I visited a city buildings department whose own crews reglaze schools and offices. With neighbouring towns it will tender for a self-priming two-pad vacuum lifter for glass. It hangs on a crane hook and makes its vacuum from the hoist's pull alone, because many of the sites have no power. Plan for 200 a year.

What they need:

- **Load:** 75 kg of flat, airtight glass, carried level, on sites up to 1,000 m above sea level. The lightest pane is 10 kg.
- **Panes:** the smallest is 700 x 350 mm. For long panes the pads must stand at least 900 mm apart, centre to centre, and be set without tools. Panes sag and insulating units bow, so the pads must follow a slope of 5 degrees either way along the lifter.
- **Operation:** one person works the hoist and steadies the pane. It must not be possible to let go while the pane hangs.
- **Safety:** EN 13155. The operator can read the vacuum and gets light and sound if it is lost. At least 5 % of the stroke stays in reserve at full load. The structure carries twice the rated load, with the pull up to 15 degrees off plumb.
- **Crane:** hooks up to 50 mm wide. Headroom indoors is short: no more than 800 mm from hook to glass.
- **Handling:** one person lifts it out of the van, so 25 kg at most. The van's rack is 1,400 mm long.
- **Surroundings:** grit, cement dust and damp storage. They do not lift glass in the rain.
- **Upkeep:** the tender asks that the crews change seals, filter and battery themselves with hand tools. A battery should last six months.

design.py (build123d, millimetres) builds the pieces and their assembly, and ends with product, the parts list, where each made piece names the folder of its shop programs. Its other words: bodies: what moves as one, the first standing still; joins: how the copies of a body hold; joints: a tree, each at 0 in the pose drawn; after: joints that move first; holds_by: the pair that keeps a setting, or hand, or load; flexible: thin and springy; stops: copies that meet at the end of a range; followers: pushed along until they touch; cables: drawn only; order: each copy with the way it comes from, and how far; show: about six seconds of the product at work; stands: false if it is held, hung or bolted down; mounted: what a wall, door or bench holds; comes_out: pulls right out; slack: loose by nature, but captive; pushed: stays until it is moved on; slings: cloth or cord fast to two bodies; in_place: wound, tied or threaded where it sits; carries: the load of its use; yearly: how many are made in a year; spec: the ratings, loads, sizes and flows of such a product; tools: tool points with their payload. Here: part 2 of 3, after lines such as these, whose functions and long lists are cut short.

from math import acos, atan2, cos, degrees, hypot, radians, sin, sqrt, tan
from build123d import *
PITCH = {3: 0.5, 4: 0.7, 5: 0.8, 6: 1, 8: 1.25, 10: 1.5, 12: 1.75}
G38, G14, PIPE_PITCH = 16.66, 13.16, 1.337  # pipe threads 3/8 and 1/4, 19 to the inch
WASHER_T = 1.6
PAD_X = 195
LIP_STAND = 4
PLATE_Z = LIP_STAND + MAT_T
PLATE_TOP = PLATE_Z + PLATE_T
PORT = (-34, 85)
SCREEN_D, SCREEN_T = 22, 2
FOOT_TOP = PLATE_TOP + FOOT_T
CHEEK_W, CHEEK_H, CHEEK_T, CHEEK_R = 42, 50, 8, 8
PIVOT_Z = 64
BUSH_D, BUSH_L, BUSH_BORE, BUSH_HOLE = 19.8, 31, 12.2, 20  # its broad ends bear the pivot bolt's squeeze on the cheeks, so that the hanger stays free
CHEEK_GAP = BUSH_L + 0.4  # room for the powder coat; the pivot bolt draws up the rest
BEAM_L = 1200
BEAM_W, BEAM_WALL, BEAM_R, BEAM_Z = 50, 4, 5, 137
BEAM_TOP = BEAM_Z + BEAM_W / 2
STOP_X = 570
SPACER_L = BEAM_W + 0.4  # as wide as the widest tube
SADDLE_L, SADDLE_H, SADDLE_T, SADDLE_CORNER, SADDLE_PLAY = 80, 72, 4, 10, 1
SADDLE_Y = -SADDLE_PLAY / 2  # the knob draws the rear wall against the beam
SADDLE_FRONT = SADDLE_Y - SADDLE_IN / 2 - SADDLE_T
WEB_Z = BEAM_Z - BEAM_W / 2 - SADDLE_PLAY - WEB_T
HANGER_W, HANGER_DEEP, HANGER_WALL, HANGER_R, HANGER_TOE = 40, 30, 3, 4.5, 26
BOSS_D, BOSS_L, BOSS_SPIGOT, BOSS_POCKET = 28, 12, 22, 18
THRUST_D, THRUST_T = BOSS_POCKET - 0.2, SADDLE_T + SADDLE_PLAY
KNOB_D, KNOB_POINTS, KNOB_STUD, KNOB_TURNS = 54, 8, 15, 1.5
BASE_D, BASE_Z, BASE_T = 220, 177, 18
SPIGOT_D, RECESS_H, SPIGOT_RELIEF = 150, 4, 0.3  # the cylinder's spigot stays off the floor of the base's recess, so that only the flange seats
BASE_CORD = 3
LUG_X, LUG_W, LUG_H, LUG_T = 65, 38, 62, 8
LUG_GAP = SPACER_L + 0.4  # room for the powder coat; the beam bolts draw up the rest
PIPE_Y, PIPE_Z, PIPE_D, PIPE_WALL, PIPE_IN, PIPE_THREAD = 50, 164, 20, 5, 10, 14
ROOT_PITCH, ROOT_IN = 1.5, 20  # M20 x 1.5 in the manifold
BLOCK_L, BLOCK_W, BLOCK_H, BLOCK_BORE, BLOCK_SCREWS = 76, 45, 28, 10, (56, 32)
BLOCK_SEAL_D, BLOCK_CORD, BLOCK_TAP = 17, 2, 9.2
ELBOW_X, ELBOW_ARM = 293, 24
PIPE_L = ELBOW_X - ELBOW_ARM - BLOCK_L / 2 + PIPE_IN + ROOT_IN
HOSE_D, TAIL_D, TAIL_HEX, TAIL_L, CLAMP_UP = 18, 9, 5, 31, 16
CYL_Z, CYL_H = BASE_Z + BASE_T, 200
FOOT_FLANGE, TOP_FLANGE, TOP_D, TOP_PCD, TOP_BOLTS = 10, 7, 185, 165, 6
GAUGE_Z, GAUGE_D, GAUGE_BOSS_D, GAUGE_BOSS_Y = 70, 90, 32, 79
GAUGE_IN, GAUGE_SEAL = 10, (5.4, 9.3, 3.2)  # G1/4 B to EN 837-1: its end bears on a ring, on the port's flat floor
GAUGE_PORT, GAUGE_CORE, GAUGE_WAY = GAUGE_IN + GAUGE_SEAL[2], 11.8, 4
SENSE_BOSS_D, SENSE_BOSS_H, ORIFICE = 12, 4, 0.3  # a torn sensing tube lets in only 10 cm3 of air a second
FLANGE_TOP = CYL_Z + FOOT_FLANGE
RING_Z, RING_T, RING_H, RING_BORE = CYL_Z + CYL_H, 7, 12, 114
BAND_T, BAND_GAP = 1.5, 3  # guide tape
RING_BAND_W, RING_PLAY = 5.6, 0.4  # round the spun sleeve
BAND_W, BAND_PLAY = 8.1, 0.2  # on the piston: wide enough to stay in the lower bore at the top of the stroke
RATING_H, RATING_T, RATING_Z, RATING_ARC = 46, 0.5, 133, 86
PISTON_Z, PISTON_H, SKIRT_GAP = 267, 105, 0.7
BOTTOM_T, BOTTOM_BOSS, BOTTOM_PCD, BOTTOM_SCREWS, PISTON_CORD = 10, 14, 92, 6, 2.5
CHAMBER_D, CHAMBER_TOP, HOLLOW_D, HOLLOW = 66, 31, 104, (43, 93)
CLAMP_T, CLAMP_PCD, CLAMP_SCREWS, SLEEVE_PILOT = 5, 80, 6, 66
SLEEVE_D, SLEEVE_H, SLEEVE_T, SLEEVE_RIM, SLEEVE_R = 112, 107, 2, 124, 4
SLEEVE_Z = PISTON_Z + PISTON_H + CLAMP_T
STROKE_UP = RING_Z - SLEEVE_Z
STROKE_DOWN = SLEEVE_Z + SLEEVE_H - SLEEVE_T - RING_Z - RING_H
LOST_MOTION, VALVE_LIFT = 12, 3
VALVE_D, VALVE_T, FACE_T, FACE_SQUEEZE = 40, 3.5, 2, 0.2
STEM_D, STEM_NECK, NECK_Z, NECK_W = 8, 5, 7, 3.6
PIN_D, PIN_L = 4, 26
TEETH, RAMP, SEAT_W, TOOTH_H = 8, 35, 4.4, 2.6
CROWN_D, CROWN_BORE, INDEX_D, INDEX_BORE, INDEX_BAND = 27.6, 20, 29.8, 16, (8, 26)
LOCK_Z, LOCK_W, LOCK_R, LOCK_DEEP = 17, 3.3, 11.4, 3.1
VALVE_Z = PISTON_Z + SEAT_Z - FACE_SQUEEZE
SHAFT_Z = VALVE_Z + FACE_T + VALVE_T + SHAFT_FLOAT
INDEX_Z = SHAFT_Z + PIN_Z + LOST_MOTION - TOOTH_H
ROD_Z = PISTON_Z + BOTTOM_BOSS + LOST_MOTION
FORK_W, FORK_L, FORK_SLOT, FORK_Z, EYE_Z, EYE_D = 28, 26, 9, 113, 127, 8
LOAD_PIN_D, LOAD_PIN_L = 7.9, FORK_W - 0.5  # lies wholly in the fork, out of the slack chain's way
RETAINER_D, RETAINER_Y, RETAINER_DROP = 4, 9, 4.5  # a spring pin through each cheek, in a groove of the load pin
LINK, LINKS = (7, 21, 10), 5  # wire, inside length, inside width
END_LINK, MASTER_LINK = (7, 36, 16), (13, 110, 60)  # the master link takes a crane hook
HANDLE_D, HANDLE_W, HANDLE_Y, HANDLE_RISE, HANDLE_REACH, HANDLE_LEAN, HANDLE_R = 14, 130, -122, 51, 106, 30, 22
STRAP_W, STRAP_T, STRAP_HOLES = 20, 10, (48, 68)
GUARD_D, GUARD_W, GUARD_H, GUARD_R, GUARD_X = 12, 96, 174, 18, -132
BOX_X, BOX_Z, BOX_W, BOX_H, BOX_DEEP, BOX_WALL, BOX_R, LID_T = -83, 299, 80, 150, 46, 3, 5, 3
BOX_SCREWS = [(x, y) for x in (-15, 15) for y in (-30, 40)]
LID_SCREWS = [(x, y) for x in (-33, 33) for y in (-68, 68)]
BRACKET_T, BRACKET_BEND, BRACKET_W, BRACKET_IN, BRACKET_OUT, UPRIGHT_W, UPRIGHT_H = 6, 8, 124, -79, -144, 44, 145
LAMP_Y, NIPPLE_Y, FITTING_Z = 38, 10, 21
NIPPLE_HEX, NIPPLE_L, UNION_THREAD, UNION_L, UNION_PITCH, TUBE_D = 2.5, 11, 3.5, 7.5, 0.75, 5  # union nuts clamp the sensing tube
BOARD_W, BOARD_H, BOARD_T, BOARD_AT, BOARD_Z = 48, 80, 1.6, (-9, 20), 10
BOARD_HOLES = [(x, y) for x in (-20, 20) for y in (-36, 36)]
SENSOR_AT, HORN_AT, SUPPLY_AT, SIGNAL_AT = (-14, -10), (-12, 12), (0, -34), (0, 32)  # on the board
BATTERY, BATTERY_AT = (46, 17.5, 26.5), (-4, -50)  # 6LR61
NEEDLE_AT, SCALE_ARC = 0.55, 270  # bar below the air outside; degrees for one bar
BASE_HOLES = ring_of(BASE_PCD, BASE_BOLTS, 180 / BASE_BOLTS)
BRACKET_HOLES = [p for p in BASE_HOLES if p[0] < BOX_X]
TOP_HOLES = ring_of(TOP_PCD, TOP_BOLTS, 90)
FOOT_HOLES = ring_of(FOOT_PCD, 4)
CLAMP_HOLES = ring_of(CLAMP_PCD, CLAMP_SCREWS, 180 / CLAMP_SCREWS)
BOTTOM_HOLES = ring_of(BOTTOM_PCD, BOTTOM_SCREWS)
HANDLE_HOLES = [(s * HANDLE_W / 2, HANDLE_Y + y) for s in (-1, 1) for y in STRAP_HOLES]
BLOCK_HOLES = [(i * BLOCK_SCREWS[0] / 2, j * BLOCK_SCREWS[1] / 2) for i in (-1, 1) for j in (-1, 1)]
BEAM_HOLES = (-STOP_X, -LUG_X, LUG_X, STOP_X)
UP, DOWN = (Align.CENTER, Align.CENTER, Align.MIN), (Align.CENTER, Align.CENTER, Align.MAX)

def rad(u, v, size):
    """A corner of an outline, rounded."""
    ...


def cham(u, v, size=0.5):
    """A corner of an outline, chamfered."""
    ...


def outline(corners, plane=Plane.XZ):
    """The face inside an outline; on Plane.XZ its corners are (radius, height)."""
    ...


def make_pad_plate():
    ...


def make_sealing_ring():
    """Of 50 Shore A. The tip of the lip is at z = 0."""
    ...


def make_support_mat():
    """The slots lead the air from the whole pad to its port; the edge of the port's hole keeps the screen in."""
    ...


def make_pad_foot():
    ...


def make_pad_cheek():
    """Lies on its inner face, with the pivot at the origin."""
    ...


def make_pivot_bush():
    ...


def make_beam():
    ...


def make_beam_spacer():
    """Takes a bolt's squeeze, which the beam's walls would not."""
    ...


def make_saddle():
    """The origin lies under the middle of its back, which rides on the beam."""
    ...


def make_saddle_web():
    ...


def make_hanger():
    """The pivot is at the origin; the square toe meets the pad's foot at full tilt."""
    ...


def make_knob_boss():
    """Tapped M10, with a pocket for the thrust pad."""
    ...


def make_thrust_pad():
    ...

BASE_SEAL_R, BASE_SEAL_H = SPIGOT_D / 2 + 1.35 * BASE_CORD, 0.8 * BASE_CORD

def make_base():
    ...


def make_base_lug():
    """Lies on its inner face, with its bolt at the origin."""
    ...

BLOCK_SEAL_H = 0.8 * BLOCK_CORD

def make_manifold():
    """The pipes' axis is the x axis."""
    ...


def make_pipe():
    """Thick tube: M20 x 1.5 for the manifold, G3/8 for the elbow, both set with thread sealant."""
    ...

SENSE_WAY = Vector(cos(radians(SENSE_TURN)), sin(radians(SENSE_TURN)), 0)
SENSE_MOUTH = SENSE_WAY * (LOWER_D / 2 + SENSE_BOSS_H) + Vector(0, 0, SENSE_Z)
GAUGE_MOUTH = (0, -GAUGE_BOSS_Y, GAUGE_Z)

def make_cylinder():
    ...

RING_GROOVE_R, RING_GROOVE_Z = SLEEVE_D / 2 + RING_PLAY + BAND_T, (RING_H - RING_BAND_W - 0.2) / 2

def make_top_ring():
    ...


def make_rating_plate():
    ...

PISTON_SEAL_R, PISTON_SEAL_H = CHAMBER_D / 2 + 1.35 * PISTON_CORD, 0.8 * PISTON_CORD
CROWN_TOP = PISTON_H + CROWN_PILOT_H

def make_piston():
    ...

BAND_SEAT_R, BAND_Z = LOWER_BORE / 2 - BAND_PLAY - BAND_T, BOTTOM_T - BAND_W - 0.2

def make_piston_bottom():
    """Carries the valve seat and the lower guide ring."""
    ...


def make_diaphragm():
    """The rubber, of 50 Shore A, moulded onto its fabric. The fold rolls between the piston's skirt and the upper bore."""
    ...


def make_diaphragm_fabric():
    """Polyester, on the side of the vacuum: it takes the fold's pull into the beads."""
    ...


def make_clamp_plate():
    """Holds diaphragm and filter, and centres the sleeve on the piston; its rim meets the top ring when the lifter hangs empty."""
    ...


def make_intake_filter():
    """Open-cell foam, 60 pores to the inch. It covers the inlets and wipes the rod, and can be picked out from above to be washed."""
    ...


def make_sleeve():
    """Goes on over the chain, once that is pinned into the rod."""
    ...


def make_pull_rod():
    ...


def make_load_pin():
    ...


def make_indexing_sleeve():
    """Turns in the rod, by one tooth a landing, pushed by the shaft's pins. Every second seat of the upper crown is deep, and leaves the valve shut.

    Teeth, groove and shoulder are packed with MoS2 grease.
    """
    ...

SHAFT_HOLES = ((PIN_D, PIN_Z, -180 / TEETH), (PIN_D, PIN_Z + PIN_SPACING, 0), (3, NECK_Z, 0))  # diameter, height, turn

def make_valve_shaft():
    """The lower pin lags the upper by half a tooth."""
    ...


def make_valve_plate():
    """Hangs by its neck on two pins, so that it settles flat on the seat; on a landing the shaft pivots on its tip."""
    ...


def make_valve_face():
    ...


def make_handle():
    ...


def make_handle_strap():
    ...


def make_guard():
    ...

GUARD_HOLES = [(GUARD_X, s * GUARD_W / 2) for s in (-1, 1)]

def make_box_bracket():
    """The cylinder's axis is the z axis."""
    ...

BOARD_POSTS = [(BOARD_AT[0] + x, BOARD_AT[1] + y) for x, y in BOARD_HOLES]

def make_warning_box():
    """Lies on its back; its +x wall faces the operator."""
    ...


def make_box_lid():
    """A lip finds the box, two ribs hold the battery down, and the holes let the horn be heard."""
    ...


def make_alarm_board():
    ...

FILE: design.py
# ---------------------------------------------------------------- bought parts

def hexagon(flats, height):
    """A hexagon on z = 0 with its corners turned off."""
    corner = flats / sqrt(3)
    drop = (corner - flats / 2) * 0.8
    with BuildPart() as head:
        with BuildSketch():
            RegularPolygon(corner, 6)
        extrude(amount=height)
        revolve(outline([(0, 0), (flats / 2 - 0.05, 0), (corner + 0.05, drop), (corner + 0.05, height - drop), (flats / 2 - 0.05, height), (0, height)]), Axis.Z, mode=Mode.INTERSECT)
    return head.part


FLATS = {6: 10, 8: 13, 12: 18}


def shank(d, length):
    return [(0, -length), cham(d / 2, -length, min(0.6, d / 10))]


def make_hex_bolt(d, length):
    with BuildPart() as bolt:
        add(hexagon(FLATS[d], {6: 4, 8: 5.3, 12: 7.5}[d]))
        revolve(outline([*shank(d, length), (d / 2, 0), (0, 0)]), Axis.Z)
    return bolt.part


def make_socket_screw(d, length, head, top, key, deep):
    """head: the corners of its head, from the shank outward and up to the height top."""
    with BuildPart() as screw:
        revolve(outline([*shank(d, length), *head, (0, top)]), Axis.Z)
        with BuildSketch(Plane.XY.offset(top)):
            RegularPolygon(key / sqrt(3), 6)
        extrude(amount=-deep, mode=Mode.SUBTRACT)
    return screw.part


def make_pan_screw(d, length):
    across, high = {3: (5.6, 2.4), 4: (8, 3.1)}[d]
    with BuildPart() as screw:
        revolve(outline([*shank(d, length), (d / 2, 0), (across / 2, 0), rad(across / 2, high, high * 0.55), (0, high)]), Axis.Z)
        with Locations((0, 0, high)), PolarLocations(0, 2, angular_range=180):
            Box(d, d / 5, high * 0.6, align=DOWN, mode=Mode.SUBTRACT)
    return screw.part


def make_nut(d, height, collar=0):
    """With a collar it is a nylon-insert nut."""
    with BuildPart() as nut:
        add(hexagon(FLATS[d], height))
        if collar:
            with Locations((0, 0, height)):
                Cone(FLATS[d] * 0.47, FLATS[d] * 0.4, collar, align=UP)
        Hole(d / 2)
    return nut.part


def make_dome_nut():
    with BuildPart() as nut:
        add(hexagon(FLATS[6], 4.8))
        revolve(outline([(0, 4.8), (4.75, 4.8), rad(4.75, 12, 4.7), (0, 12)]), Axis.Z)
        Cylinder(3, 8, align=UP, mode=Mode.SUBTRACT)
    return nut.part


def make_ring(bore, outside, height):
    """A washer or an insert."""
    with BuildPart() as ring:
        Cylinder(outside / 2, abs(height), align=UP if height > 0 else DOWN)
        Hole(bore / 2)
    return ring.part


def make_dowel(d, length):
    with BuildPart() as pin:
        revolve(outline([(0, 0), cham(d / 2, 0, d / 10), cham(d / 2, length, d / 10), (0, length)]), Axis.Z)
    return pin.part


def make_o_ring(bore, cord):
    with BuildPart() as ring:
        Torus((bore + cord) / 2, cord / 2)
    return ring.part


def make_spring_pin(d, length):
    """Drawn as its hole squeezes it; the slit lies toward +x."""
    with BuildPart() as pin:
        add(make_dowel(d + 0.04, length))
        Hole(0.3 * d)
        with Locations((d / 2, 0)):
            Box(d / 2, d / 10, length, align=UP, mode=Mode.SUBTRACT)
    return pin.part


def make_guide_ring(bore, width):
    """Tape laid round its groove; the gap between its ends lets the air by."""
    with BuildPart() as ring:
        add(make_ring(bore, bore + 2 * BAND_T, width))
        with Locations((0, bore / 2)):
            Box(BAND_GAP, 4 * BAND_T, width, align=UP, mode=Mode.SUBTRACT)
    return ring.part


def make_link(wire, length, width):
    """Stands in the xz plane, with the inside of its lower bow on the origin."""
    with BuildPart() as link:
        with BuildSketch(Plane.XZ, mode=Mode.PRIVATE) as middle:
            with Locations((0, length / 2)):
                SlotOverall(length + wire, width + wire, rotation=90)
        path = middle.sketch.face().outer_wire()
        with BuildSketch(Plane(path @ 0, z_dir=path % 0)):
            Circle(wire / 2)
        sweep(path=path)
    return link.part


def make_star_knob():
    """The tip of its M10 stud is the origin."""
    hub, star, top = KNOB_STUD, KNOB_STUD + 9, KNOB_STUD + 21
    with BuildPart() as knob:
        revolve(outline([(0, 0), cham(5, 0, 1), (5, hub), (10, hub), rad(11, star, 3), rad(KNOB_D / 2, star, 2), rad(KNOB_D / 2, top - 3, 3),
                         (16, top - 1), rad(12, top + 2, 20), (0, top + 2)]), Axis.Z)
        with PolarLocations(KNOB_D / 2 + 9, KNOB_POINTS, 180 / KNOB_POINTS):
            Cylinder(13.3, top + 2, align=UP, mode=Mode.SUBTRACT)
    return knob.part


def make_end_cap():
    inner = BEAM_W - 2 * BEAM_WALL
    with BuildPart() as cap:
        with BuildSketch():
            RectangleRounded(BEAM_W, BEAM_W, BEAM_R)
        extrude(amount=5)
        fillet(cap.edges().group_by(Axis.Z)[-1], 2)
        with BuildSketch():
            RectangleRounded(inner - 3, inner - 3, 2)
        extrude(amount=-14)
        for z in (-4, -8, -12):  # ribs, drawn as the tube squeezes them
            with BuildSketch(Plane.XY.offset(z)):
                RectangleRounded(inner + 0.08, inner + 0.08, 2)
            extrude(amount=-1)
        Box(inner - 7, inner - 7, 14, align=DOWN, mode=Mode.SUBTRACT)
    return cap.part


def make_elbow():
    """Its sockets open toward +x and +z."""
    with BuildPart() as elbow:
        with BuildLine() as path:
            FilletPolyline((0, 0, ELBOW_ARM), (0, 0, 0), (ELBOW_ARM, 0, 0), radius=11.5)
        with BuildSketch(Plane.XY.offset(ELBOW_ARM)):
            Circle(11)
            Circle(6.5, mode=Mode.SUBTRACT)
        sweep(path=path.line)
        for mouth in (Plane.XY.offset(ELBOW_ARM), Plane.YZ.offset(ELBOW_ARM)):
            with Locations(mouth):
                add(Solid.revolve(outline([(9, 0), rad(12.5, 0, 1.5), rad(12.5, -4, 1.5), (9, -4)]), 360, Axis.Z))
                Cylinder(G38 / 2, PIPE_IN + 2, align=DOWN, mode=Mode.SUBTRACT)
    return elbow.part


def barbs(d, start, end):
    """Corners along a spigot with two barbs, out to the axis at its tip."""
    teeth = [(r, start + (end - start) * share) for share in (0.5, 0.75) for r in (0.45 * d, d / 2)]
    return [(0.45 * d, start), *teeth, (0.43 * d, end), (0, end)]


def make_hose_tail():
    """The G3/8 thread points down from the hexagon."""
    with BuildPart() as tail:
        add(hexagon(19, TAIL_HEX))
        revolve(outline([(0, -9), cham(G38 / 2, -9, 1), (G38 / 2, 1), *barbs(TAIL_D, 1, TAIL_L)]), Axis.Z)
        Hole(3)
    return tail.part


def make_nipple(d, length, throat, inner=0):
    """Its thread points down from the hexagon; above stand a fine M6 for the union nut and a spigot. inner: a second spigot past the thread."""
    shoulder = NIPPLE_HEX + 0.5 + UNION_THREAD
    lower = barbs(3.4, -length, -length - inner)[::-1] if inner else [(0, -length)]
    with BuildPart() as nipple:
        add(hexagon(8, NIPPLE_HEX))
        revolve(outline([*lower, cham(d / 2, -length, 0.3), (d / 2, 0), (3, 1), cham(3, shoulder, 0.3), *barbs(3.4, shoulder, NIPPLE_L)]), Axis.Z)
        Hole(throat / 2)
        with Locations((0, 0, 1 - length)):
            Cylinder(1, length + NIPPLE_L, align=UP, mode=Mode.SUBTRACT)
    return nipple.part


def make_union_nut():
    """Squeezes the tube onto the nipple's barbs."""
    with BuildPart() as nut:
        add(hexagon(8, UNION_L))
        Hole(TUBE_D / 2 - 0.1)
        Cylinder(3, UNION_THREAD + 1, align=UP, mode=Mode.SUBTRACT)
    return nut.part


def make_hose_clamp():
    with BuildPart() as clamp:
        Cylinder(HOSE_D / 2 + 0.7, 9)
        with Locations(Plane.XZ), Locations((-HOSE_D / 2 - 3.5, 0)):
            Cylinder(3.8, 14)
            with Locations((0, 0, 7)):
                add(hexagon(7, 5))
        Hole(HOSE_D / 2)
    return clamp.part


DIAL_Z, DIAL_D = 30, 85
NEEDLE_FOOT = DIAL_Z - 11


def make_gauge_case():
    """The origin is where its G1/4 stub leaves the boss."""
    back, bezel, front = 11, 24, 35
    with BuildPart() as case:
        revolve(outline([
            (1.5, -GAUGE_IN - 2), (2.5, -GAUGE_IN - 2), (2.5, -GAUGE_IN), cham(G14 / 2, -GAUGE_IN, 1), (G14 / 2, back), rad(43, back, 3), (43, bezel),
            (GAUGE_D / 2, bezel), rad(GAUGE_D / 2, front, 2.5), (DIAL_D / 2 - 1, front), (DIAL_D / 2 - 1, DIAL_Z), (DIAL_D / 2, DIAL_Z),
            (DIAL_D / 2, DIAL_Z - 1), (1, DIAL_Z - 1), (1, NEEDLE_FOOT), (0, NEEDLE_FOOT), (0, 0), (1.5, 0)]), Axis.Z)
        with Locations((0, 0, 2)):
            add(hexagon(17, 8))
    return case.part


def make_gauge_dial():
    with BuildPart() as dial:
        add(make_ring(4, DIAL_D, 1))
        with BuildSketch(Plane.XY.offset(1)):
            for count, length, width in ((51, 3, 0.5), (11, 7, 1.2)):
                with PolarLocations(39 - length / 2, count, 90 - SCALE_ARC / 2, SCALE_ARC, endpoint=True):
                    Rectangle(length, width)
        extrude(amount=-0.5, mode=Mode.SUBTRACT)
    return dial.part


def make_gauge_needle():
    with BuildPart() as needle:
        with BuildSketch(Plane.XY.offset(2)):
            Polygon((-0.4, 33), (-1.6, -6), (-3.5, -14), (3.5, -14), (1.6, -6), (0.4, 33), align=None)
            Circle(3.5)
        extrude(amount=0.8)
        with Locations((0, 0, 2)):
            Cylinder(0.95, DIAL_Z + 2 - NEEDLE_FOOT, align=DOWN)
    return needle.part


def make_disc(d, height):
    with BuildPart() as disc:
        Cylinder(d / 2, height, align=UP)
    return disc.part


def make_lamp_body():
    """A lit push button for a 12 mm hole, with four solder tags."""
    with BuildPart() as body:
        revolve(outline([(0, -16), (6, -16), (6, 0), (7.5, 0), (7.5, 1.5), (4, 1.5), (4, -6), (0, -6)]), Axis.Z)
        with Locations((0, 0, -16)), GridLocations(5, 5, 2, 2):
            Box(2, 0.6, 3, align=DOWN)
    return body.part


def make_lamp_lens():
    with BuildPart() as lens:
        revolve(outline([(0, -4), (3.95, -4), (3.95, 3.5), (7.3, 3.5), rad(7.3, 8, 3), (0, 8)]), Axis.Z)
    return lens.part


def make_battery():
    with BuildPart() as battery:
        Box(*BATTERY)
        fillet(battery.edges().filter_by(Axis.X), 2)
        with Locations(Plane.YZ.offset(BATTERY[0] / 2)), GridLocations(0, 12.7, 1, 2):
            Cylinder(3, 2.5, align=UP)
    return battery.part


def make_battery_clip():
    """A moulded cap that covers the battery's end."""
    with BuildPart() as clip:
        with BuildSketch():
            RectangleRounded(*BATTERY[1:], 2)
        extrude(amount=5)
        with GridLocations(0, 12.7, 1, 2):
            Cylinder(2.99, 2.5, align=UP, mode=Mode.SUBTRACT)
    return clip.part


def make_pressure_sensor():
    with BuildPart() as sensor:
        Box(7, 7, 3.5, align=UP)
        revolve(outline([(0, 3.5), *barbs(3.2, 3.5, 9.5)]), Axis.Z)
        with Locations((0, 0, 9.5)):
            Hole(0.6, 7)
    return sensor.part


def make_plug(poles):
    """A keyed JST XH socket with its plug in it."""
    with BuildPart() as plug:
        Box(2.5 * poles + 2.4, 5.75, 7, align=UP)
        Box(2.5 * poles + 0.7, 4.1, 9.8, align=UP)
    return plug.part


# ---------------------------------------------------------------- assembly

SIDES = (-1, 1)
FRONT, BACK, FLIP = Rot(90, 0, 0), Rot(-90, 0, 0), Rot(180, 0, 0)  # turn z toward -y, +y and -z
OUTWARD = [Rot(0, 0, 90 + 90 * s) * FRONT for s in SIDES]  # the front and the rear plate of a fork
PADS = [Pos(s * PAD_X, 0, 0) for s in SIDES]
PISTON, SHAFT, CYLINDER = Pos(0, 0, PISTON_Z), Pos(0, 0, SHAFT_Z), Pos(0, 0, CYL_Z)
GAUGE = CYLINDER * Pos(GAUGE_MOUTH) * FRONT
BOX = Plane((BOX_X, 0, BOX_Z), x_dir=(0, -1, 0), z_dir=(-1, 0, 0)).location
BOARD = BOX * Pos(*BOARD_AT, BOARD_Z)
ON_BOARD = BOARD * Pos(0, 0, BOARD_T)
LAMP, NIPPLE = (BOX * Pos(BOX_W / 2, y, FITTING_Z) * Rot(0, 90, 0) for y in (LAMP_Y, NIPPLE_Y))
SENSE = CYLINDER * Plane(SENSE_MOUTH, z_dir=SENSE_WAY).location
CELL = BOX * Pos(*BATTERY_AT, BOX_WALL + BATTERY[2] / 2)
CELL_CLIP = CELL * Plane.YZ.offset(BATTERY[0] / 2).location
TAILS = [*(Pos(s * ELBOW_X, PIPE_Y, PIPE_Z + ELBOW_ARM) for s in SIDES), *(pad * Pos(*PORT, PLATE_TOP) for pad in PADS)]
BEAM_BOLTS = [(x, LUG_GAP / 2 + LUG_T if abs(x) == LUG_X else SPACER_L / 2) for x in BEAM_HOLES]  # place, half the grip
EYE = ROD_Z + EYE_Z
LINK_Z = [EYE - LOAD_PIN_D / 2 + k * LINK[1] for k in range(LINKS + 1)]
MASTER_Z = LINK_Z[-1] + END_LINK[1]

if __name__ == "__main__":
    pad_plate, sealing_ring, support_mat, pad_foot, pad_cheek = make_pad_plate(), make_sealing_ring(), make_support_mat(), make_pad_foot(), make_pad_cheek()
    saddle, saddle_web, hanger, knob_boss, thrust_pad = make_saddle(), make_saddle_web(), make_hanger(), make_knob_boss(), make_thrust_pad()
    pivot_bush, beam_spacer, base_lug, pipe, handle_strap = make_pivot_bush(), make_beam_spacer(), make_base_lug(), make_pipe(), make_handle_strap()
    star_knob, end_cap, elbow, hose_clamp, link = make_star_knob(), make_end_cap(), make_elbow(), make_hose_clamp(), make_link(*LINK)
    hose_tail, screen = make_hose_tail(), make_disc(SCREEN_D + 0.08, SCREEN_T)
    hose_end = make_ring(TAIL_D - 0.08, HOSE_D, TAIL_L - TAIL_HEX)
    m6x16, m6x20, m6x22, m6x25 = (make_hex_bolt(6, length) for length in (16, 20, 22, 25))
    m8x65, m8x80, m12x70 = make_hex_bolt(8, 65), make_hex_bolt(8, 80), make_hex_bolt(12, 70)
    m8_nut, m12_nut, dome_nut = make_nut(8, 6.8, 2.4), make_nut(12, 10.8, 3.6), make_dome_nut()
    m6_washer, m8_washer, m12_washer, insert = make_ring(6.4, 12, WASHER_T), make_ring(8.4, 16, WASHER_T), make_ring(13, 24, 2.5), make_ring(3, 4, -6)
    manifold_screw = make_socket_screw(5, 35, [(2.5, 0), (4.25, 0), cham(4.25, 5)], 5, 4, 2.7)
    bottom_screw = make_socket_screw(5, 20, [(2.5, -3.1), (5.6, 0)], 0, 3, 2.2)
    guard_screw = make_socket_screw(6, 16, [(3, 0), (5.25, 0), rad(5.25, 1.2, 1), rad(2.6, 3.3, 1.5)], 3.3, 4, 2)
    lock_screw = make_socket_screw(3, 6, [(1.5, 0)], 0, 1.5, 2.3)
    m3x6, m3x8, m4x8 = make_pan_screw(3, 6), make_pan_screw(3, 8), make_pan_screw(4, 8)
    cam_pin, keeper_pin, spring_pin, union_nut = make_dowel(PIN_D, PIN_L), make_dowel(3, 6), make_spring_pin(RETAINER_D, FORK_L), make_union_nut()
    knob_at = Pos(0, SADDLE_FRONT, BEAM_Z) * FRONT
    cheek_out = CHEEK_GAP / 2 + CHEEK_T

    assembly = Compound(children=[
        Pos(0, 0, BEAM_Z) * make_beam(),  # Beam-1
        *[Pos(x, 0, BEAM_Z) * FRONT * beam_spacer for x in BEAM_HOLES],  # Beam spacer
        *[Pos(x, -y - WASHER_T, BEAM_Z) * FRONT * m8x80 for x, y in BEAM_BOLTS[1:3]],  # Beam bolt
        *[Pos(x, -y - WASHER_T, BEAM_Z) * FRONT * m8x65 for x, y in BEAM_BOLTS[::3]],  # Stop bolt
        *[Pos(x, s * y, BEAM_Z) * Rot(-90 * s, 0, 0) * m8_washer for s in SIDES for x, y in BEAM_BOLTS],  # Beam washer
        *[Pos(x, y + WASHER_T, BEAM_Z) * BACK * m8_nut for x, y in BEAM_BOLTS],  # Beam nut
        *[Pos(s * BEAM_L / 2, 0, BEAM_Z) * Rot(0, 90 * s, 0) * end_cap for s in SIDES],  # End cap

        Pos(0, 0, BASE_Z) * make_base(),  # Base-1
        *[Pos(s * LUG_X, side * LUG_GAP / 2, BEAM_Z) * out * base_lug for side, out in zip(SIDES, OUTWARD) for s in SIDES],  # Base lug
        Pos(0, PIPE_Y, PIPE_Z) * make_manifold(),  # Manifold-1
        Pos(0, PIPE_Y, BASE_Z - BLOCK_SEAL_H / 2) * make_o_ring(BLOCK_SEAL_D - 2 * BLOCK_CORD, BLOCK_CORD),  # Manifold O-ring-1
        *[Pos(x, y + PIPE_Y, BASE_Z - BLOCK_H) * FLIP * manifold_screw for x, y in BLOCK_HOLES],  # Manifold screw
        *[Pos(s * (BLOCK_L / 2 - ROOT_IN), PIPE_Y, PIPE_Z) * Rot(0, 90 * s, 0) * pipe for s in SIDES],  # Pipe
        *[Pos(s * ELBOW_X, PIPE_Y, PIPE_Z) * Rot(0, 0, 90 + 90 * s) * elbow for s in SIDES],  # Elbow
        *[tail * hose_tail for tail in TAILS],  # Hose tail
        *[tail * Pos(0, 0, TAIL_HEX) * hose_end for tail in TAILS],  # Hose end
        *[tail * Pos(0, 0, CLAMP_UP) * hose_clamp for tail in TAILS],  # Hose clamp

        CYLINDER * make_cylinder(),  # Cylinder-1
        CYLINDER * Pos(0, 0, -BASE_SEAL_H / 2) * make_o_ring(SPIGOT_D, BASE_CORD),  # Base O-ring-1
        *[Pos(*p, FLANGE_TOP) * m6_washer for p in BASE_HOLES if p not in BRACKET_HOLES],  # Flange washer
        *[Pos(*p, FLANGE_TOP + WASHER_T) * m6x22 for p in BASE_HOLES if p not in BRACKET_HOLES],  # Flange bolt
        *[Pos(*p, FLANGE_TOP + BRACKET_T) * m6x25 for p in BRACKET_HOLES],  # Bracket bolt
        CYLINDER * Pos(0, 0, RATING_Z) * make_rating_plate(),  # Rating plate-1
        Pos(0, 0, RING_Z) * make_top_ring(),  # Top ring-1
        Pos(0, 0, RING_Z + RING_GROOVE_Z) * make_guide_ring(SLEEVE_D + 2 * RING_PLAY, RING_BAND_W),  # Sleeve guide ring-1
        *[Pos(*p, RING_Z + RING_T) * m6x20 for p in TOP_HOLES],  # Ring bolt
        *[Pos(*p, RING_Z - TOP_FLANGE) * FLIP * Rot(0, 0, degrees(atan2(p[0], p[1]))) * dome_nut for p in TOP_HOLES],  # Ring nut

        PISTON * make_piston(),  # Piston-1
        PISTON * make_piston_bottom(),  # Piston bottom-1
        PISTON * Pos(0, 0, BOTTOM_T + PISTON_SEAL_H / 2) * make_o_ring(CHAMBER_D, PISTON_CORD),  # Piston O-ring-1
        PISTON * Pos(0, 0, BAND_Z) * make_guide_ring(2 * BAND_SEAT_R, BAND_W),  # Piston guide ring-1
        *[PISTON * Pos(p) * FLIP * bottom_screw for p in BOTTOM_HOLES],  # Bottom screw
        PISTON * make_diaphragm(),  # Diaphragm-1
        PISTON * make_diaphragm_fabric(),  # Diaphragm fabric-1
        PISTON * Pos(0, 0, CROWN_TOP) * make_intake_filter(),  # Intake filter-1
        PISTON * Pos(0, 0, PISTON_H) * make_clamp_plate(),  # Clamp plate-1
        Pos(0, 0, SLEEVE_Z) * make_sleeve(),  # Sleeve-1
        *[Pos(*p, SLEEVE_Z + SLEEVE_T) * m6x16 for p in CLAMP_HOLES],  # Sleeve bolt

        Pos(0, 0, ROD_Z) * make_pull_rod(),  # Pull rod-1
        Pos(0, 0, INDEX_Z) * make_indexing_sleeve(),  # Indexing sleeve-1
        *[Pos(s * (INDEX_D / 2 - LOCK_DEEP + 6), 0, INDEX_Z + LOCK_Z) * Rot(0, 90 * s, 0) * lock_screw for s in SIDES],  # Lock screw
        SHAFT * make_valve_shaft(),  # Valve shaft-1
        *[SHAFT * Rot(0, 0, turn) * Pos(-PIN_L / 2, 0, z) * Rot(0, 90, 0) * cam_pin for _, z, turn in SHAFT_HOLES[:2]],  # Cam pin
        *[SHAFT * Pos(s * (STEM_NECK / 2 + 0.2), 0, NECK_Z) * Rot(0, 90 * s, 0) * keeper_pin for s in SIDES],  # Keeper pin
        Pos(0, 0, VALVE_Z + FACE_T) * make_valve_plate(),  # Valve plate-1
        Pos(0, 0, VALVE_Z) * make_valve_face(),  # Valve face-1
        Pos(0, 0, EYE) * BACK * make_load_pin(),  # Load pin-1
        *[Pos(-FORK_L / 2, s * RETAINER_Y, EYE - RETAINER_DROP) * Rot(0, 90, 0) * spring_pin for s in SIDES],  # Spring pin
        *[Pos(0, 0, z) * Rot(0, 0, 90 * k) * link for k, z in enumerate(LINK_Z[:-1])],  # Chain link
        Pos(0, 0, LINK_Z[-1]) * Rot(0, 0, 90) * make_link(*END_LINK),  # End link-1
        Pos(0, 0, MASTER_Z) * make_link(*MASTER_LINK),  # Master link-1

        GAUGE * Pos(0, 0, -GAUGE_PORT) * make_ring(*GAUGE_SEAL),  # Gauge seal-1
        GAUGE * make_gauge_case(),  # Gauge-1
        GAUGE * Pos(0, 0, DIAL_Z - 1) * make_gauge_dial(),  # Gauge dial-1
        GAUGE * Pos(0, 0, DIAL_Z) * Rot(0, 0, (NEEDLE_AT - 0.5) * SCALE_ARC) * make_gauge_needle(),  # Gauge needle-1
        Pos(0, HANDLE_Y, FLANGE_TOP + STRAP_T) * make_handle(),  # Handle-1
        *[Pos(s * HANDLE_W / 2, HANDLE_Y, FLANGE_TOP) * handle_strap for s in SIDES],  # Handle strap
        *[Pos(*p, FLANGE_TOP + STRAP_T) * m6_washer for p in HANDLE_HOLES],  # Handle washer
        *[Pos(*p, FLANGE_TOP + STRAP_T + WASHER_T) * m6x20 for p in HANDLE_HOLES],  # Handle bolt

        Pos(0, 0, FLANGE_TOP) * make_box_bracket(),  # Box bracket-1
        Pos(GUARD_X, 0, FLANGE_TOP + BRACKET_T) * make_guard(),  # Guard-1
        *[Pos(*p, FLANGE_TOP) * FLIP * guard_screw for p in GUARD_HOLES],  # Guard screw
        BOX * make_warning_box(),  # Warning box-1
        *[BOX * Pos(*p, BOX_WALL) * m4x8 for p in BOX_SCREWS],  # Box screw
        *[BOX * Pos(*p, z) * insert for z, places in ((BOARD_Z, BOARD_POSTS), (BOX_DEEP, LID_SCREWS)) for p in places],  # Insert
        BOX * Pos(0, 0, BOX_DEEP) * make_box_lid(),  # Box lid-1
        *[BOX * Pos(*p, BOX_DEEP + LID_T) * m3x8 for p in LID_SCREWS],  # Lid screw
        BOARD * make_alarm_board(),  # Alarm board-1
        *[ON_BOARD * Pos(p) * m3x6 for p in BOARD_HOLES],  # Board screw
        ON_BOARD * Pos(SENSOR_AT) * make_pressure_sensor(),  # Pressure sensor-1
        ON_BOARD * Pos(SUPPLY_AT) * make_plug(2),  # Battery plug-1
        ON_BOARD * Pos(SIGNAL_AT) * make_plug(4),  # Lamp plug-1
        CELL * make_battery(),  # Battery-1
        CELL_CLIP * make_battery_clip(),  # Battery clip-1
        LAMP * make_lamp_body(),  # Lamp button-1
        LAMP * make_lamp_lens(),  # Lamp lens-1
        LAMP * Pos(0, 0, -BOX_WALL) * FLIP * make_nut(12, 6),  # Lamp nut-1
        NIPPLE * make_nipple(6, 8, 2, inner=6),  # Box nipple-1
        NIPPLE * Pos(0, 0, -BOX_WALL) * FLIP * make_nut(6, 3),  # Nipple nut-1
        SENSE * make_nipple(5, 7, ORIFICE),  # Cylinder nipple-1
        *[nipple * Pos(0, 0, NIPPLE_HEX + 0.5) * union_nut for nipple in (SENSE, NIPPLE)],  # Union nut

        *[pad * Pos(0, SADDLE_Y, BEAM_TOP) * saddle for pad in PADS],  # Saddle
        *[pad * Pos(0, SADDLE_Y, WEB_Z) * saddle_web for pad in PADS],  # Saddle web
        *[pad * Pos(0, 0, PIVOT_Z) * hanger for pad in PADS],  # Hanger
        *[pad * knob_at * knob_boss for pad in PADS],  # Knob boss
        *[pad * knob_at * Pos(0, 0, -THRUST_T) * thrust_pad for pad in PADS],  # Thrust pad
        *[pad * knob_at * Rot(0, 0, 5) * star_knob for pad in PADS],  # Star knob

        *[pad * Pos(0, 0, PLATE_Z) * pad_plate for pad in PADS],  # Pad plate
        *[pad * sealing_ring for pad in PADS],  # Sealing ring
        *[pad * Pos(0, 0, LIP_STAND) * support_mat for pad in PADS],  # Support mat
        *[pad * Pos(*PORT, PLATE_Z) * screen for pad in PADS],  # Screen
        *[pad * Pos(0, 0, PLATE_TOP) * pad_foot for pad in PADS],  # Pad foot
        *[pad * Pos(0, side * CHEEK_GAP / 2, PIVOT_Z) * out * pad_cheek for pad in PADS for side, out in zip(SIDES, OUTWARD)],  # Pad cheek
        *[pad * Pos(*p, FOOT_TOP) * m6_washer for pad in PADS for p in FOOT_HOLES],  # Foot washer
        *[pad * Pos(*p, FOOT_TOP + WASHER_T) * m6x25 for pad in PADS for p in FOOT_HOLES],  # Foot bolt
        *[pad * Pos(0, BUSH_L / 2, PIVOT_Z) * FRONT * pivot_bush for pad in PADS],  # Pivot bush
        *[pad * Pos(0, -cheek_out, PIVOT_Z) * FRONT * m12x70 for pad in PADS],  # Pivot bolt
        *[pad * Pos(0, cheek_out, PIVOT_Z) * BACK * m12_washer for pad in PADS],  # Pivot washer
        *[pad * Pos(0, cheek_out + 2.5, PIVOT_Z) * BACK * m12_nut for pad in PADS],  # Pivot nut
    ])


# ---------------------------------------------------------------- product

def made(name, material, finish, **more):
    return {name: {"folder": name.lower().replace(" ", "_"), "material": material, "finish": finish, **more}}


def copies(name, *numbers):
    return [f"{name}-{n}" for n in numbers]


def every(name, count):
    return copies(name, *range(1, count + 1))


def thread(male, d, start, end, pitch=None):
    return {"male": male, "d": d, "pitch": pitch or PITCH[d], "from": start, "to": end}


def along_z(male, d, z0, z1, pitch=None):
    return thread(male, d, [0, 0, z0], [0, 0, z1], pitch)


def spot(place, *at):
    return list((place * Pos(*at)).position)


def aim(place, *way):
    return list((place * Pos(*way)).position - place.position)


def put(names, way, travel, **more):
    return {"put": [names] if isinstance(names, str) else names, "from": list(way), "travel": travel, **more}


YELLOW, BLACK, RUBBER, HOSE = "#f0ac08 paint", "black paint", "#26262c rubber", "#e6e2f0 plastic"
ALUMINIUM, STEEL, STAINLESS = "aluminium 6061-T6", "mild steel S235", "stainless steel 304"
ABOVE, BELOW, LEFT, RIGHT, AHEAD, BEHIND = (0, 0, 1), (0, 0, -1), (-1, 0, 0), (1, 0, 0), (0, -1, 0), (0, 1, 0)
PAYLOAD = 75
SLING = "grade 80 chain sling 7 x 21 with master link 13 x 110 x 60, 1.5 t"
VACUUM_GAUGE = "vacuum gauge 90 mm, 0 to -1 bar, G1/4 at the back"
LIT_BUTTON = "push button 12 mm with red LED 9 V 20 mA"
UNION = along_z(True, 6, NIPPLE_HEX, NIPPLE_HEX + 0.5 + UNION_THREAD, UNION_PITCH)
TILT = round(degrees(atan2(HANGER_W / 2, HANGER_TOE) - acos((PIVOT_Z - FOOT_TOP) / hypot(HANGER_W / 2, HANGER_TOE))), 1)
SLIDE_IN, SLIDE_OUT = PAD_X - (LUG_X + LUG_W / 2 + SADDLE_L / 2), STOP_X - 8 - SADDLE_L / 2 - PAD_X
OPEN = VALVE_LIFT + 0.2
HANDS = ((1, "left", -1), (2, "right", 1))
CHAIN = [*every("Chain link", LINKS), "End link-1", "Master link-1"]
CHAIN_BODIES = [name.lower().replace("-", " ") for name in CHAIN]
CHAIN_PIVOTS = [EYE, *(z + LINK[0] / 2 for z in LINK_Z[1:]), MASTER_Z + END_LINK[0] / 2]
HOSE_LOOPS = {  # distance from the middle, y, z
    "left": [(299, 51, 276), (327, 54, 321), (370, 58, 355), (414, 62, 364), (459, 67, 343), (482, 72, 293), (469, 77, 239), (426, 81, 194), (368, 85, 166), (305, 87, 146)],
    "right": [(298, 50, 246), (319, 53, 295), (357, 57, 326), (398, 62, 336), (440, 67, 323), (470, 72, 283), (474, 77, 237), (449, 81, 194), (400, 85, 160), (335, 87, 147)]}

SENSE_LOOP = [(-60, -81, 265), (-80, -89, 258), (-105, -90, 257), (-119, -86, 278), (-112, -74, 302)]


def in_box(d, finish, start, way, between, end, high):
    """A lead in the warning box, from a fitting down onto a part of the board."""
    return {"d": d, "finish": finish, "through": [
        ["frame", spot(BOX, *start), aim(BOX, *way)], *(["frame", spot(BOX, *p)] for p in between), ["frame", spot(ON_BOARD, *end, high), aim(BOX, *BELOW)]]}


def hose(n, hand, s):
    """From the elbow in a loop behind the beam to the pad."""
    pad, port = f"{hand} pad", TAILS[n + 1]
    return {"d": HOSE_D, "finish": HOSE, "through": [
        ["frame", spot(TAILS[n - 1], 0, 0, TAIL_L), ABOVE],
        *(["frame", [s * x, y, z]] for x, y, z in HOSE_LOOPS[hand]),
        [pad, spot(port, 0, 0, TAIL_L), BELOW]]}


def landing(valve):
    """The chain slackens and is drawn tight again; the switch moves on one tooth."""
    return [{"move": move, "seconds": seconds} for move, seconds in (
        ({"rod": -8}, 0.2), ({"rod": -LOST_MOTION}, 0.7), ({"rod": -7.5}, 0.1), ({"rod": -OPEN}, 0.9), ({"rod": 0, "valve": valve}, 0.2))]


def both(part, value):
    return {f"{hand} {part}": value for _, hand, _ in HANDS}

def pad_steps(n):
    """One pad with its bracket, and one slider."""
    four = range(4 * n - 3, 4 * n + 1)
    return [
        {"group": f"bracket {n}", "steps": [{"put": [f"Pad foot-{n}"]}, put(copies("Pad cheek", 2 * n - 1, 2 * n), ABOVE, 20)]},
        {"group": f"pad {n}", "steps": [
            {"put": [f"Pad plate-{n}"]}, put(f"Screen-{n}", BELOW, 10), put(f"Support mat-{n}", BELOW, 10), put(f"Sealing ring-{n}", BELOW, 25),
            put(f"@bracket {n}", ABOVE, 20), put(copies("Foot washer", *four), ABOVE, 60), put(copies("Foot bolt", *four), ABOVE, 80),
            put(f"Hose tail-{n + 2}", ABOVE, 20), put(f"Hose end-{n + 2}", ABOVE, 35), put(f"Hose clamp-{n + 2}", ABOVE, 30)]},
        {"group": f"slider {n}", "steps": [
            {"put": [f"Saddle-{n}"]}, put(f"Knob boss-{n}", AHEAD, 15), put(f"Saddle web-{n}", BELOW, 25), put(f"Hanger-{n}", BELOW, 25),
            {"put": [f"Thrust pad-{n}"], "path": [[0, 15, 0], [60, 0, 0]]}, put(f"Pivot bush-{n}", AHEAD, 50)]}]


product = {
    "name": "Self-priming two-pad vacuum lifter for glass",
    "yearly": 200,
    "pieces": {
        **made("Beam", ALUMINIUM, "aluminium"),
        **made("Beam spacer", STAINLESS, "stainless steel"),
        **made("Base", ALUMINIUM, YELLOW),
        **made("Base lug", ALUMINIUM, YELLOW),
        **made("Manifold", ALUMINIUM, YELLOW, threads=[thread(False, PIPE_D, [s * BLOCK_L / 2, 0, 0], [s * (BLOCK_L / 2 - ROOT_IN - 2.5), 0, 0], ROOT_PITCH) for s in SIDES]),
        **made("Pipe", ALUMINIUM, YELLOW, threads=[along_z(True, PIPE_D, 0, ROOT_IN + 2, ROOT_PITCH), along_z(True, G38, PIPE_L, PIPE_L - PIPE_IN - 2, PIPE_PITCH)]),
        **made("Cylinder", "aluminium A356", YELLOW, inside="aluminium"),
        **made("Rating plate", "aluminium 5052-H32", "#20243c paint"),
        **made("Top ring", ALUMINIUM, "aluminium"),
        **made("Piston", "aluminium A356", "aluminium"),
        **made("Piston bottom", ALUMINIUM, "aluminium"),
        **made("Diaphragm", "rubber NBR", RUBBER),
        **made("Diaphragm fabric", "fabric", "#d8d4c8 fabric"),
        **made("Intake filter", "foam", "#3c3c40 foam"),
        **made("Clamp plate", ALUMINIUM, "aluminium"),
        **made("Sleeve", STAINLESS, "stainless steel"),
        **made("Pull rod", STAINLESS, "stainless steel"),
        **made("Load pin", "alloy steel 42CrMo4", "zinc steel"),
        **made("Indexing sleeve", "case-hardening steel 16MnCr5", "blackened steel"),
        **made("Valve shaft", STAINLESS, "stainless steel"),
        **made("Valve plate", "brass C360", "brass"),
        **made("Valve face", "rubber NBR", RUBBER),
        **made("Handle", STEEL, BLACK),
        **made("Handle strap", STEEL, BLACK),
        **made("Guard", STEEL, BLACK),
        **made("Box bracket", STEEL, BLACK),
        **made("Warning box", "PA12", "#b4b4b8 plastic"),
        **made("Box lid", "PA12", "#b4b4b8 plastic"),
        **made("Alarm board", "FR4", "green"),
        **made("Saddle", STEEL, YELLOW),
        **made("Saddle web", STEEL, YELLOW),
        **made("Hanger", STEEL, YELLOW),
        **made("Knob boss", STEEL, YELLOW),
        **made("Thrust pad", "brass C360", "brass"),
        **made("Pivot bush", "phosphor bronze", "bronze"),
        **made("Pad plate", ALUMINIUM, YELLOW),
        **made("Pad foot", ALUMINIUM, YELLOW),
        **made("Pad cheek", ALUMINIUM, YELLOW),
        **made("Sealing ring", "rubber EPDM", RUBBER),
        **made("Support mat", "rubber EPDM", RUBBER),

        **{name: {"bought": size} for name, size in {  # lock, bottom, guard and manifold screws, sleeve bolts and ring nuts are set with threadlocker
            "Beam bolt": "ISO4017 M8x80", "Stop bolt": "ISO4017 M8x65", "Beam washer": "ISO7089 M8", "Beam nut": "ISO7040 M8",
            "Manifold screw": "ISO4762 M5x35", "Ring bolt": "ISO4017 M6x20", "Ring nut": "DIN1587 M6", "Bottom screw": "ISO10642 M5x20",
            "Sleeve bolt": "ISO4017 M6x16", "Lock screw": "ISO4026 M3x6", "Keeper pin": "ISO2338 3x6",
            "Handle washer": "ISO7089 M6", "Handle bolt": "ISO4017 M6x20", "Guard screw": "ISO7380 M6x16", "Box screw": "ISO7045 M4x8",
            "Insert": "INSERT M3x6", "Lid screw": "ISO7045 M3x8", "Board screw": "ISO7045 M3x6", "Lamp nut": "ISO4035 M12x0.75", "Nipple nut": "ISO4035 M6",
            "Pivot bolt": "ISO4017 M12x70", "Pivot washer": "ISO7089 M12", "Pivot nut": "ISO7040 M12",
            "Manifold O-ring": "ORING 13x2", "Base O-ring": "ORING 150x3", "Piston O-ring": "ORING 66x2.5"}.items()},
        **{name: {"bought": size, "finish": YELLOW} for name, size in {  # touched up in yellow
            "Flange bolt": "ISO4017 M6x22", "Flange washer": "ISO7089 M6", "Bracket bolt": "ISO4017 M6x25", "Foot bolt": "ISO4017 M6x25", "Foot washer": "ISO7089 M6"}.items()},
        "Cam pin": {"bought": "hardened dowel pin 4 m6 x 26, ISO 8734", "material": "bearing steel 100Cr6", "finish": "steel", "grams": 2.5},
        "Spring pin": {"bought": "spring pin 4 x 26, ISO 8752", "material": "stainless spring steel 301", "finish": "stainless steel", "grams": 1.6},
        "End cap": {"bought": "ribbed tube plug 50 x 50 x 4", "material": "LDPE", "finish": "black plastic", "grams": 13},
        "Elbow": {"bought": "malleable iron elbow 3/8, EN 10242 A1", "material": "ductile iron", "finish": YELLOW, "grams": 70,
                  "threads": [along_z(False, G38, ELBOW_ARM, ELBOW_ARM - PIPE_IN - 2, PIPE_PITCH), thread(False, G38, [ELBOW_ARM, 0, 0], [ELBOW_ARM - PIPE_IN - 2, 0, 0], PIPE_PITCH)]},
        "Hose tail": {"bought": "hose tail 3/8 for 8 mm hose, with thread sealant", "material": "brass", "finish": YELLOW, "grams": 32, "threads": [along_z(True, G38, 0, -9, PIPE_PITCH)]},
        "Hose end": {"bought": "PVC vacuum hose 8 x 18", "material": "PVC", "finish": HOSE, "grams": 5},  # each hose is one length: two such ends and its run under cables
        "Hose clamp": {"bought": "worm drive hose clamp 12 to 20 x 9, DIN 3017", "material": STAINLESS, "finish": "stainless steel", "grams": 12},
        "Screen": {"bought": "sintered filter disc 22 x 2, 100 micron", "material": "sintered bronze", "finish": "bronze", "grams": 4},
        "Sleeve guide ring": {"bought": "guide tape 5.6 x 1.5, 356 long", "material": "PTFE", "finish": "dark grey plastic", "grams": 7, "flexible": True},
        "Piston guide ring": {"bought": "guide tape 8.1 x 1.5, 368 long", "material": "PTFE", "finish": "dark grey plastic", "grams": 10, "flexible": True},
        "Star knob": {"bought": "star knob 54 with stud M10 x 15", "material": "PA6-GF30", "finish": "black plastic", "grams": 55, "threads": [along_z(True, 10, 0, KNOB_STUD)]},
        **{name: {"bought": SLING, "material": "alloy steel 42CrMo4", "finish": "zinc steel", "grams": grams} for name, grams in (("Chain link", 23), ("End link", 34), ("Master link", 340))},
        "Gauge": {"bought": VACUUM_GAUGE, "material": STAINLESS, "finish": "stainless steel", "grams": 220, "threads": [along_z(True, G14, 2, 1 - GAUGE_IN, PIPE_PITCH)]},
        "Gauge seal": {"bought": "profile sealing ring for a G1/4 gauge, EN 837-1, 5.4 x 9.3 x 3.2", "material": "aluminium", "finish": "aluminium", "grams": 0.4},  # it crushes until the dial stands upright
        "Gauge dial": {"bought": VACUUM_GAUGE, "material": "aluminium", "finish": "white paint", "grams": 14},
        "Gauge needle": {"bought": VACUUM_GAUGE, "material": "aluminium", "finish": BLACK, "grams": 1},
        "Lamp button": {"bought": LIT_BUTTON, "material": "PA6", "finish": "black plastic", "grams": 5, "threads": [along_z(True, 12, 0, -14, 0.75)]},
        "Lamp lens": {"bought": LIT_BUTTON, "material": "PC", "finish": "#a01028 plastic", "grams": 1},
        "Box nipple": {"bought": "bulkhead nipple M6 for 5 x 3 tube", "material": "brass", "finish": "nickel", "grams": 4, "threads": [along_z(True, 6, 0, -8), UNION]},
        "Cylinder nipple": {"bought": "nipple M5 with 0.3 mm orifice for 5 x 3 tube, with thread sealant", "material": "brass", "finish": "nickel", "grams": 3, "threads": [along_z(True, 5, 0, -7), UNION]},
        "Union nut": {"bought": "union nut M6 x 0.75 for 5 x 3 tube", "material": "brass", "finish": "nickel", "grams": 2, "threads": [along_z(False, 6, 0, UNION_THREAD + 1, UNION_PITCH)]},
        "Pressure sensor": {"bought": "pressure sensor XGZP6859D, 0 to -100 kPa, 3.3 V", "material": "PPS", "finish": "black plastic", "grams": 1},
        "Battery plug": {"bought": "JST XH socket and plug, 2 poles", "material": "PA6", "finish": "white plastic", "grams": 1},
        "Lamp plug": {"bought": "JST XH socket and plug, 4 poles", "material": "PA6", "finish": "white plastic", "grams": 1},
        "Battery": {"bought": "alkaline battery 9 V 6LR61, 550 mAh", "material": "steel", "finish": "#30343c paint", "grams": 46},
        "Battery clip": {"bought": "snap connector for a 9 V battery", "material": "PP", "finish": "black plastic", "grams": 3},
    },
    "bodies": {
        "frame": ["Beam-1"],
        "piston": ["Piston-1", "Piston bottom-1", "Piston O-ring-1", "Piston guide ring-1", "Diaphragm-1", "Diaphragm fabric-1", "Intake filter-1", "Clamp plate-1", "Sleeve-1",
                   *every("Bottom screw", BOTTOM_SCREWS), *every("Sleeve bolt", CLAMP_SCREWS)],
        "rod": ["Pull rod-1", "Load pin-1", *every("Spring pin", 2), *every("Lock screw", 2)],
        "switch": ["Indexing sleeve-1"],
        "valve": ["Valve shaft-1", "Valve plate-1", "Valve face-1", *every("Cam pin", 2), *every("Keeper pin", 2)],
        "needle": ["Gauge needle-1"],
        **{body: [name] for body, name in zip(CHAIN_BODIES, CHAIN)},
        **{f"{hand} slider": [f"{name}-{n}" for name in ("Saddle", "Saddle web", "Hanger", "Knob boss", "Thrust pad")] for n, hand, _ in HANDS},
        **{f"{hand} knob": [f"Star knob-{n}"] for n, hand, _ in HANDS},
        **{f"{hand} pad": [
            *(f"{name}-{n}" for name in ("Pad plate", "Sealing ring", "Support mat", "Screen", "Pad foot", "Pivot bush", "Pivot bolt", "Pivot washer", "Pivot nut")),
            *copies("Pad cheek", 2 * n - 1, 2 * n), *(f"{name}-{4 * n - k}" for name in ("Foot washer", "Foot bolt") for k in range(4)),
            f"Hose tail-{n + 2}", f"Hose end-{n + 2}", f"Hose clamp-{n + 2}"] for n, hand, _ in HANDS},
    },
    "joins": [
        *([lug, "Base-1", "weld"] for lug in every("Base lug", 4)),  # TIG fillets of 5 mm, all round
        *([strap, "Handle-1", "weld"] for strap in every("Handle strap", 2)),
        *([f"{a}-{n}", f"{b}-{n}", "weld"] for n in (1, 2) for a, b in (("Saddle web", "Saddle"), ("Knob boss", "Saddle"), ("Hanger", "Saddle web"))),  # MAG fillets, all outside the beam's way
        *([f"Pad cheek-{2 * n - k}", f"Pad foot-{n}", "weld"] for n in (1, 2) for k in (0, 1)),  # TIG fillets of 5 mm, on the outer face and both ends
        *([f"{a}-{n}", f"Pad plate-{n}", how] for n in (1, 2) for a, how in (("Screen", "press"), ("Support mat", "glue"), ("Sealing ring", "snap"))),  # the ring is stretched into its groove
        *([f"Hose {a}-{n}", f"Hose {b}-{n}", how] for n in range(1, 5) for a, b, how in (("end", "tail", "press"), ("clamp", "end", "clamp"))),
        *([cap, "Beam-1", "press"] for cap in every("End cap", 2)),
        *([pin, "Valve shaft-1", "press"] for pin in every("Cam pin", 2) + every("Keeper pin", 2)),
        *([pin, "Pull rod-1", "press"] for pin in every("Spring pin", 2)),
        ["Diaphragm-1", "Diaphragm fabric-1", "overmould"],
        *([name, "Warning box-1", "press"] for name in every("Insert", 8)),  # knurled and melted in
        *([name, "Alarm board-1", "solder"] for name in ("Pressure sensor-1", "Battery plug-1", "Lamp plug-1")),
        ["Valve face-1", "Valve plate-1", "glue"], ["Rating plate-1", "Cylinder-1", "glue"],
        ["Battery clip-1", "Battery-1", "press"],  # two snap studs
    ],
    "joints": [
        {"name": "piston", "type": "slide", "on": "frame", "moves": "piston", "at": [0, 0, PISTON_Z], "axis": ABOVE, "range": [-STROKE_DOWN, STROKE_UP], "holds_by": "load"},
        {"name": "rod", "type": "slide", "on": "piston", "moves": "rod", "at": [0, 0, ROD_Z], "axis": ABOVE, "range": [-LOST_MOTION, 0], "holds_by": "load"},
        {"name": "valve", "type": "slide", "on": "piston", "moves": "valve", "at": [0, 0, VALVE_Z], "axis": ABOVE, "range": [0, LOST_MOTION], "holds_by": "load"},
        {"name": "switch", "type": "hinge", "on": "rod", "moves": "switch", "at": [0, 0, INDEX_Z], "axis": BELOW},
        {"name": "needle", "type": "hinge", "on": "frame", "moves": "needle", "at": spot(GAUGE, 0, 0, DIAL_Z), "axis": AHEAD,
         "range": [-NEEDLE_AT * SCALE_ARC, (1 - NEEDLE_AT) * SCALE_ARC], "holds_by": "load"},
        *({"name": body, "type": "ball", "on": on, "moves": body, "at": [0, 0, z], "axis": ABOVE, "slack": True, "holds_by": "load"}
          for on, body, z in zip(["rod", *CHAIN_BODIES], CHAIN_BODIES, CHAIN_PIVOTS)),
        *(joint for n, hand, s in HANDS for joint in (
            # each slider reaches its lug alone; brought in together, the two lips meet 158 from the middle
            {"name": f"{hand} slider", "type": "slide", "on": "frame", "moves": f"{hand} slider", "at": [s * PAD_X, 0, BEAM_Z], "axis": [s, 0, 0],
             "range": [-SLIDE_IN, SLIDE_OUT], "after": {f"{hand} knob": 180}, "holds_by": [f"Thrust pad-{n}", "Beam-1"]},
            {"name": f"{hand} knob", "type": "screw", "on": f"{hand} slider", "moves": f"{hand} knob", "at": [s * PAD_X, SADDLE_FRONT, BEAM_Z], "axis": AHEAD,
             "pitch": PITCH[10], "range": [0, 360 * (BOSS_L + 1) / PITCH[10]], "comes_out": True},
            {"name": f"{hand} pad", "type": "hinge", "on": f"{hand} slider", "moves": f"{hand} pad", "at": [s * PAD_X, 0, PIVOT_Z], "axis": BEHIND,
             "range": [-TILT, TILT], "holds_by": "load"})),
    ],
    "stops": [
        {"joint": "piston", "at": STROKE_UP, "between": ["Clamp plate-1", "Top ring-1"]},
        {"joint": "piston", "at": -STROKE_DOWN, "between": ["Sleeve-1", "Top ring-1"]},
        {"joint": "rod", "at": 0, "between": ["Pull rod-1", "Piston-1"]},
        {"joint": "rod", "at": -LOST_MOTION, "between": ["Pull rod-1", "Piston bottom-1"]},
        *(stop for n, hand, _ in HANDS for stop in (
            {"joint": f"{hand} slider", "at": -SLIDE_IN, "between": [f"Saddle-{n}", f"Base lug-{n}"]},
            {"joint": f"{hand} slider", "at": SLIDE_OUT, "between": [f"Saddle-{n}", f"Beam washer-{3 * n + 2}"]},
            {"joint": f"{hand} knob", "at": 0, "between": [f"Star knob-{n}", f"Thrust pad-{n}"]},
            *({"joint": f"{hand} pad", "at": s * TILT, "between": [f"Hanger-{n}", f"Pad foot-{n}"]} for s in SIDES))),
    ],
    "followers": [{"joint": "switch", "between": ["Indexing sleeve-1", "Cam pin-1", "Cam pin-2"], "pushed": True}],
    "slings": [[name, "frame", "piston"] for name in ("Diaphragm-1", "Diaphragm fabric-1")],  # it rolls, and the metal stops come before it is taut
    "tools": [{"on": f"Pad plate-{n}", "at": [s * PAD_X, 0, LIP_STAND], "payload_kg": PAYLOAD / 2} for n, _, s in HANDS],
    # Air: pad, screen, hose, elbow, pipe, manifold, base, cylinder, valve, piston's vents and inlets, filter. An orifice and a 5 mm tube lead the cylinder's vacuum to the sensor.
    # Supply: the 9 V battery, 90 mA at most, by two leads to J1, a 200 mA resettable fuse and a diode; the board's regulator gives 3.3 V, 10 mA, to controller and sensor.
    # Both sleep between readings: 0.04 mA on average, over a year on one battery.
    # The horn is on the board, switched from 9 V by Q1. The red lamp (J2.1, J2.2, switched by Q2) and its test button (J2.3, J2.4) hang on four leads.
    # There is no motor, brake, encoder or stop button.
    "cables": [
        *(hose(*hand) for hand in HANDS),
        {"d": TUBE_D, "finish": "#d8c8c8 plastic", "through": [
            ["frame", spot(SENSE, 0, 0, NIPPLE_L), list(SENSE_WAY)], *(["frame", p] for p in SENSE_LOOP), ["frame", spot(NIPPLE, 0, 0, NIPPLE_L), BEHIND]]},
        in_box(4, "#d8c8c8 plastic", (BOX_W / 2 - 14, NIPPLE_Y, FITTING_Z), LEFT, [(9, NIPPLE_Y, 26), (-10, NIPPLE_Y, 35)], SENSOR_AT, 9.5),
        *(in_box(1.2, colour, (BATTERY_AT[0] + BATTERY[0] / 2 + 2.5 + x, BATTERY_AT[1], BOX_WALL + BATTERY[2] / 2 + 12.3), ABOVE, [(12 + x, -34, 38), (-3 + x, -20, 34)],
                 (SUPPLY_AT[0] + x, SUPPLY_AT[1]), 9.8) for x, colour in ((-1.25, "red plastic"), (1.25, "black plastic"))),
        *(in_box(1.2, colour, (BOX_W / 2 - 19, LAMP_Y + y, FITTING_Z + z), LEFT, [(4, LAMP_Y + 4 + y, 29 + z)], (SIGNAL_AT[0] + x, SIGNAL_AT[1]), 9.8)
          for x, y, z, colour in ((-3.75, -2.5, 2.5, "red plastic"), (-1.25, 2.5, 2.5, "black plastic"), (1.25, -2.5, -2.5, "white plastic"), (3.75, 2.5, -2.5, "blue plastic"))),
    ],
    "order": [
        {"group": "switch", "steps": [
            {"put": ["Valve shaft-1"]}, put("Cam pin-1", (cos(radians(180 / TEETH)), -sin(radians(180 / TEETH)), 0), 30), put("Indexing sleeve-1", ABOVE, 50),
            put("Cam pin-2", RIGHT, 35), put("Valve plate-1", BELOW, 20), put("Keeper pin-1", LEFT, 25), put("Keeper pin-2", RIGHT, 25), put("Valve face-1", BELOW, 10)]},
        {"group": "rod", "steps": [{"put": ["Pull rod-1"]}, put("@switch", BELOW, 70), put("Lock screw-1", LEFT, 20), put("Lock screw-2", RIGHT, 20)]},
        {"group": "bottom", "steps": [{"put": ["Piston bottom-1"]}, put("Piston guide ring-1", ABOVE, 15), put("Piston O-ring-1", ABOVE, 10)]},
        {"group": "sleeve", "steps": [{"put": ["Top ring-1"]}, {"put": ["Sleeve guide ring-1"], "in_place": "wound"}, put("Sleeve-1", ABOVE, 40)]},
        {"group": "chain", "steps": [{"put": CHAIN[:1]}, *({"put": [link], "in_place": "threaded"} for link in CHAIN[1:])]},  # bought welded up
        {"group": "diaphragm", "steps": [{"put": ["Diaphragm fabric-1"]}, {"put": ["Diaphragm-1"], "in_place": "poured"}]},
        {"group": "piston", "steps": [
            {"put": ["Piston-1"]}, put("@rod", BELOW, 170), put("@bottom", BELOW, 20), put(every("Bottom screw", BOTTOM_SCREWS), BELOW, 30),
            put("@diaphragm", ABOVE, 110), put("Intake filter-1", ABOVE, 70), put("Clamp plate-1", ABOVE, 70),
            put("@chain", ABOVE, 90), put("Load pin-1", AHEAD, 100), put(every("Spring pin", 2), RIGHT, 100),  # the fork stands bare, with an anvil behind it
            put("@sleeve", ABOVE, 320), put(every("Sleeve bolt", CLAMP_SCREWS), ABOVE, 130)]},
        {"group": "base", "steps": [
            {"put": ["Base-1"]}, put(every("Base lug", 4), BELOW, 20), put("Manifold O-ring-1", BELOW, 70), put("Manifold-1", BELOW, 70), put(every("Manifold screw", 4), BELOW, 60),
            put("Pipe-1", LEFT, 100), put("Pipe-2", RIGHT, 100), put("Elbow-1", LEFT, 20), put("Elbow-2", RIGHT, 20),
            put(every("Hose tail", 2), ABOVE, 20), put(every("Hose end", 2), ABOVE, 35), put(every("Hose clamp", 2), ABOVE, 30)]},
        {"group": "handle", "steps": [{"put": ["Handle-1"]}, put(every("Handle strap", 2), BELOW, 10)]},
        {"group": "guard", "steps": [{"put": ["Box bracket-1"]}, put("Guard-1", ABOVE, 20), put(every("Guard screw", 2), BELOW, 25)]},
        {"group": "box", "steps": [{"put": ["Warning box-1"]}, put(every("Insert", 8), LEFT, 50)]},
        {"group": "board", "steps": [{"put": ["Alarm board-1"]}, put(["Pressure sensor-1", "Battery plug-1", "Lamp plug-1"], LEFT, 15)]},
        {"group": "battery", "steps": [{"put": ["Battery-1"]}, put("Battery clip-1", AHEAD, 10)]},
        *pad_steps(1), *pad_steps(2),

        {"put": ["Beam-1"]}, put(every("Beam spacer", 4)[1:3], AHEAD, 60), put("@base", ABOVE, 60),
        put(copies("Beam washer", 2, 3), AHEAD, 100), put(every("Beam bolt", 2), AHEAD, 160), put(copies("Beam washer", 6, 7), BEHIND, 100), put(copies("Beam nut", 2, 3), BEHIND, 100),
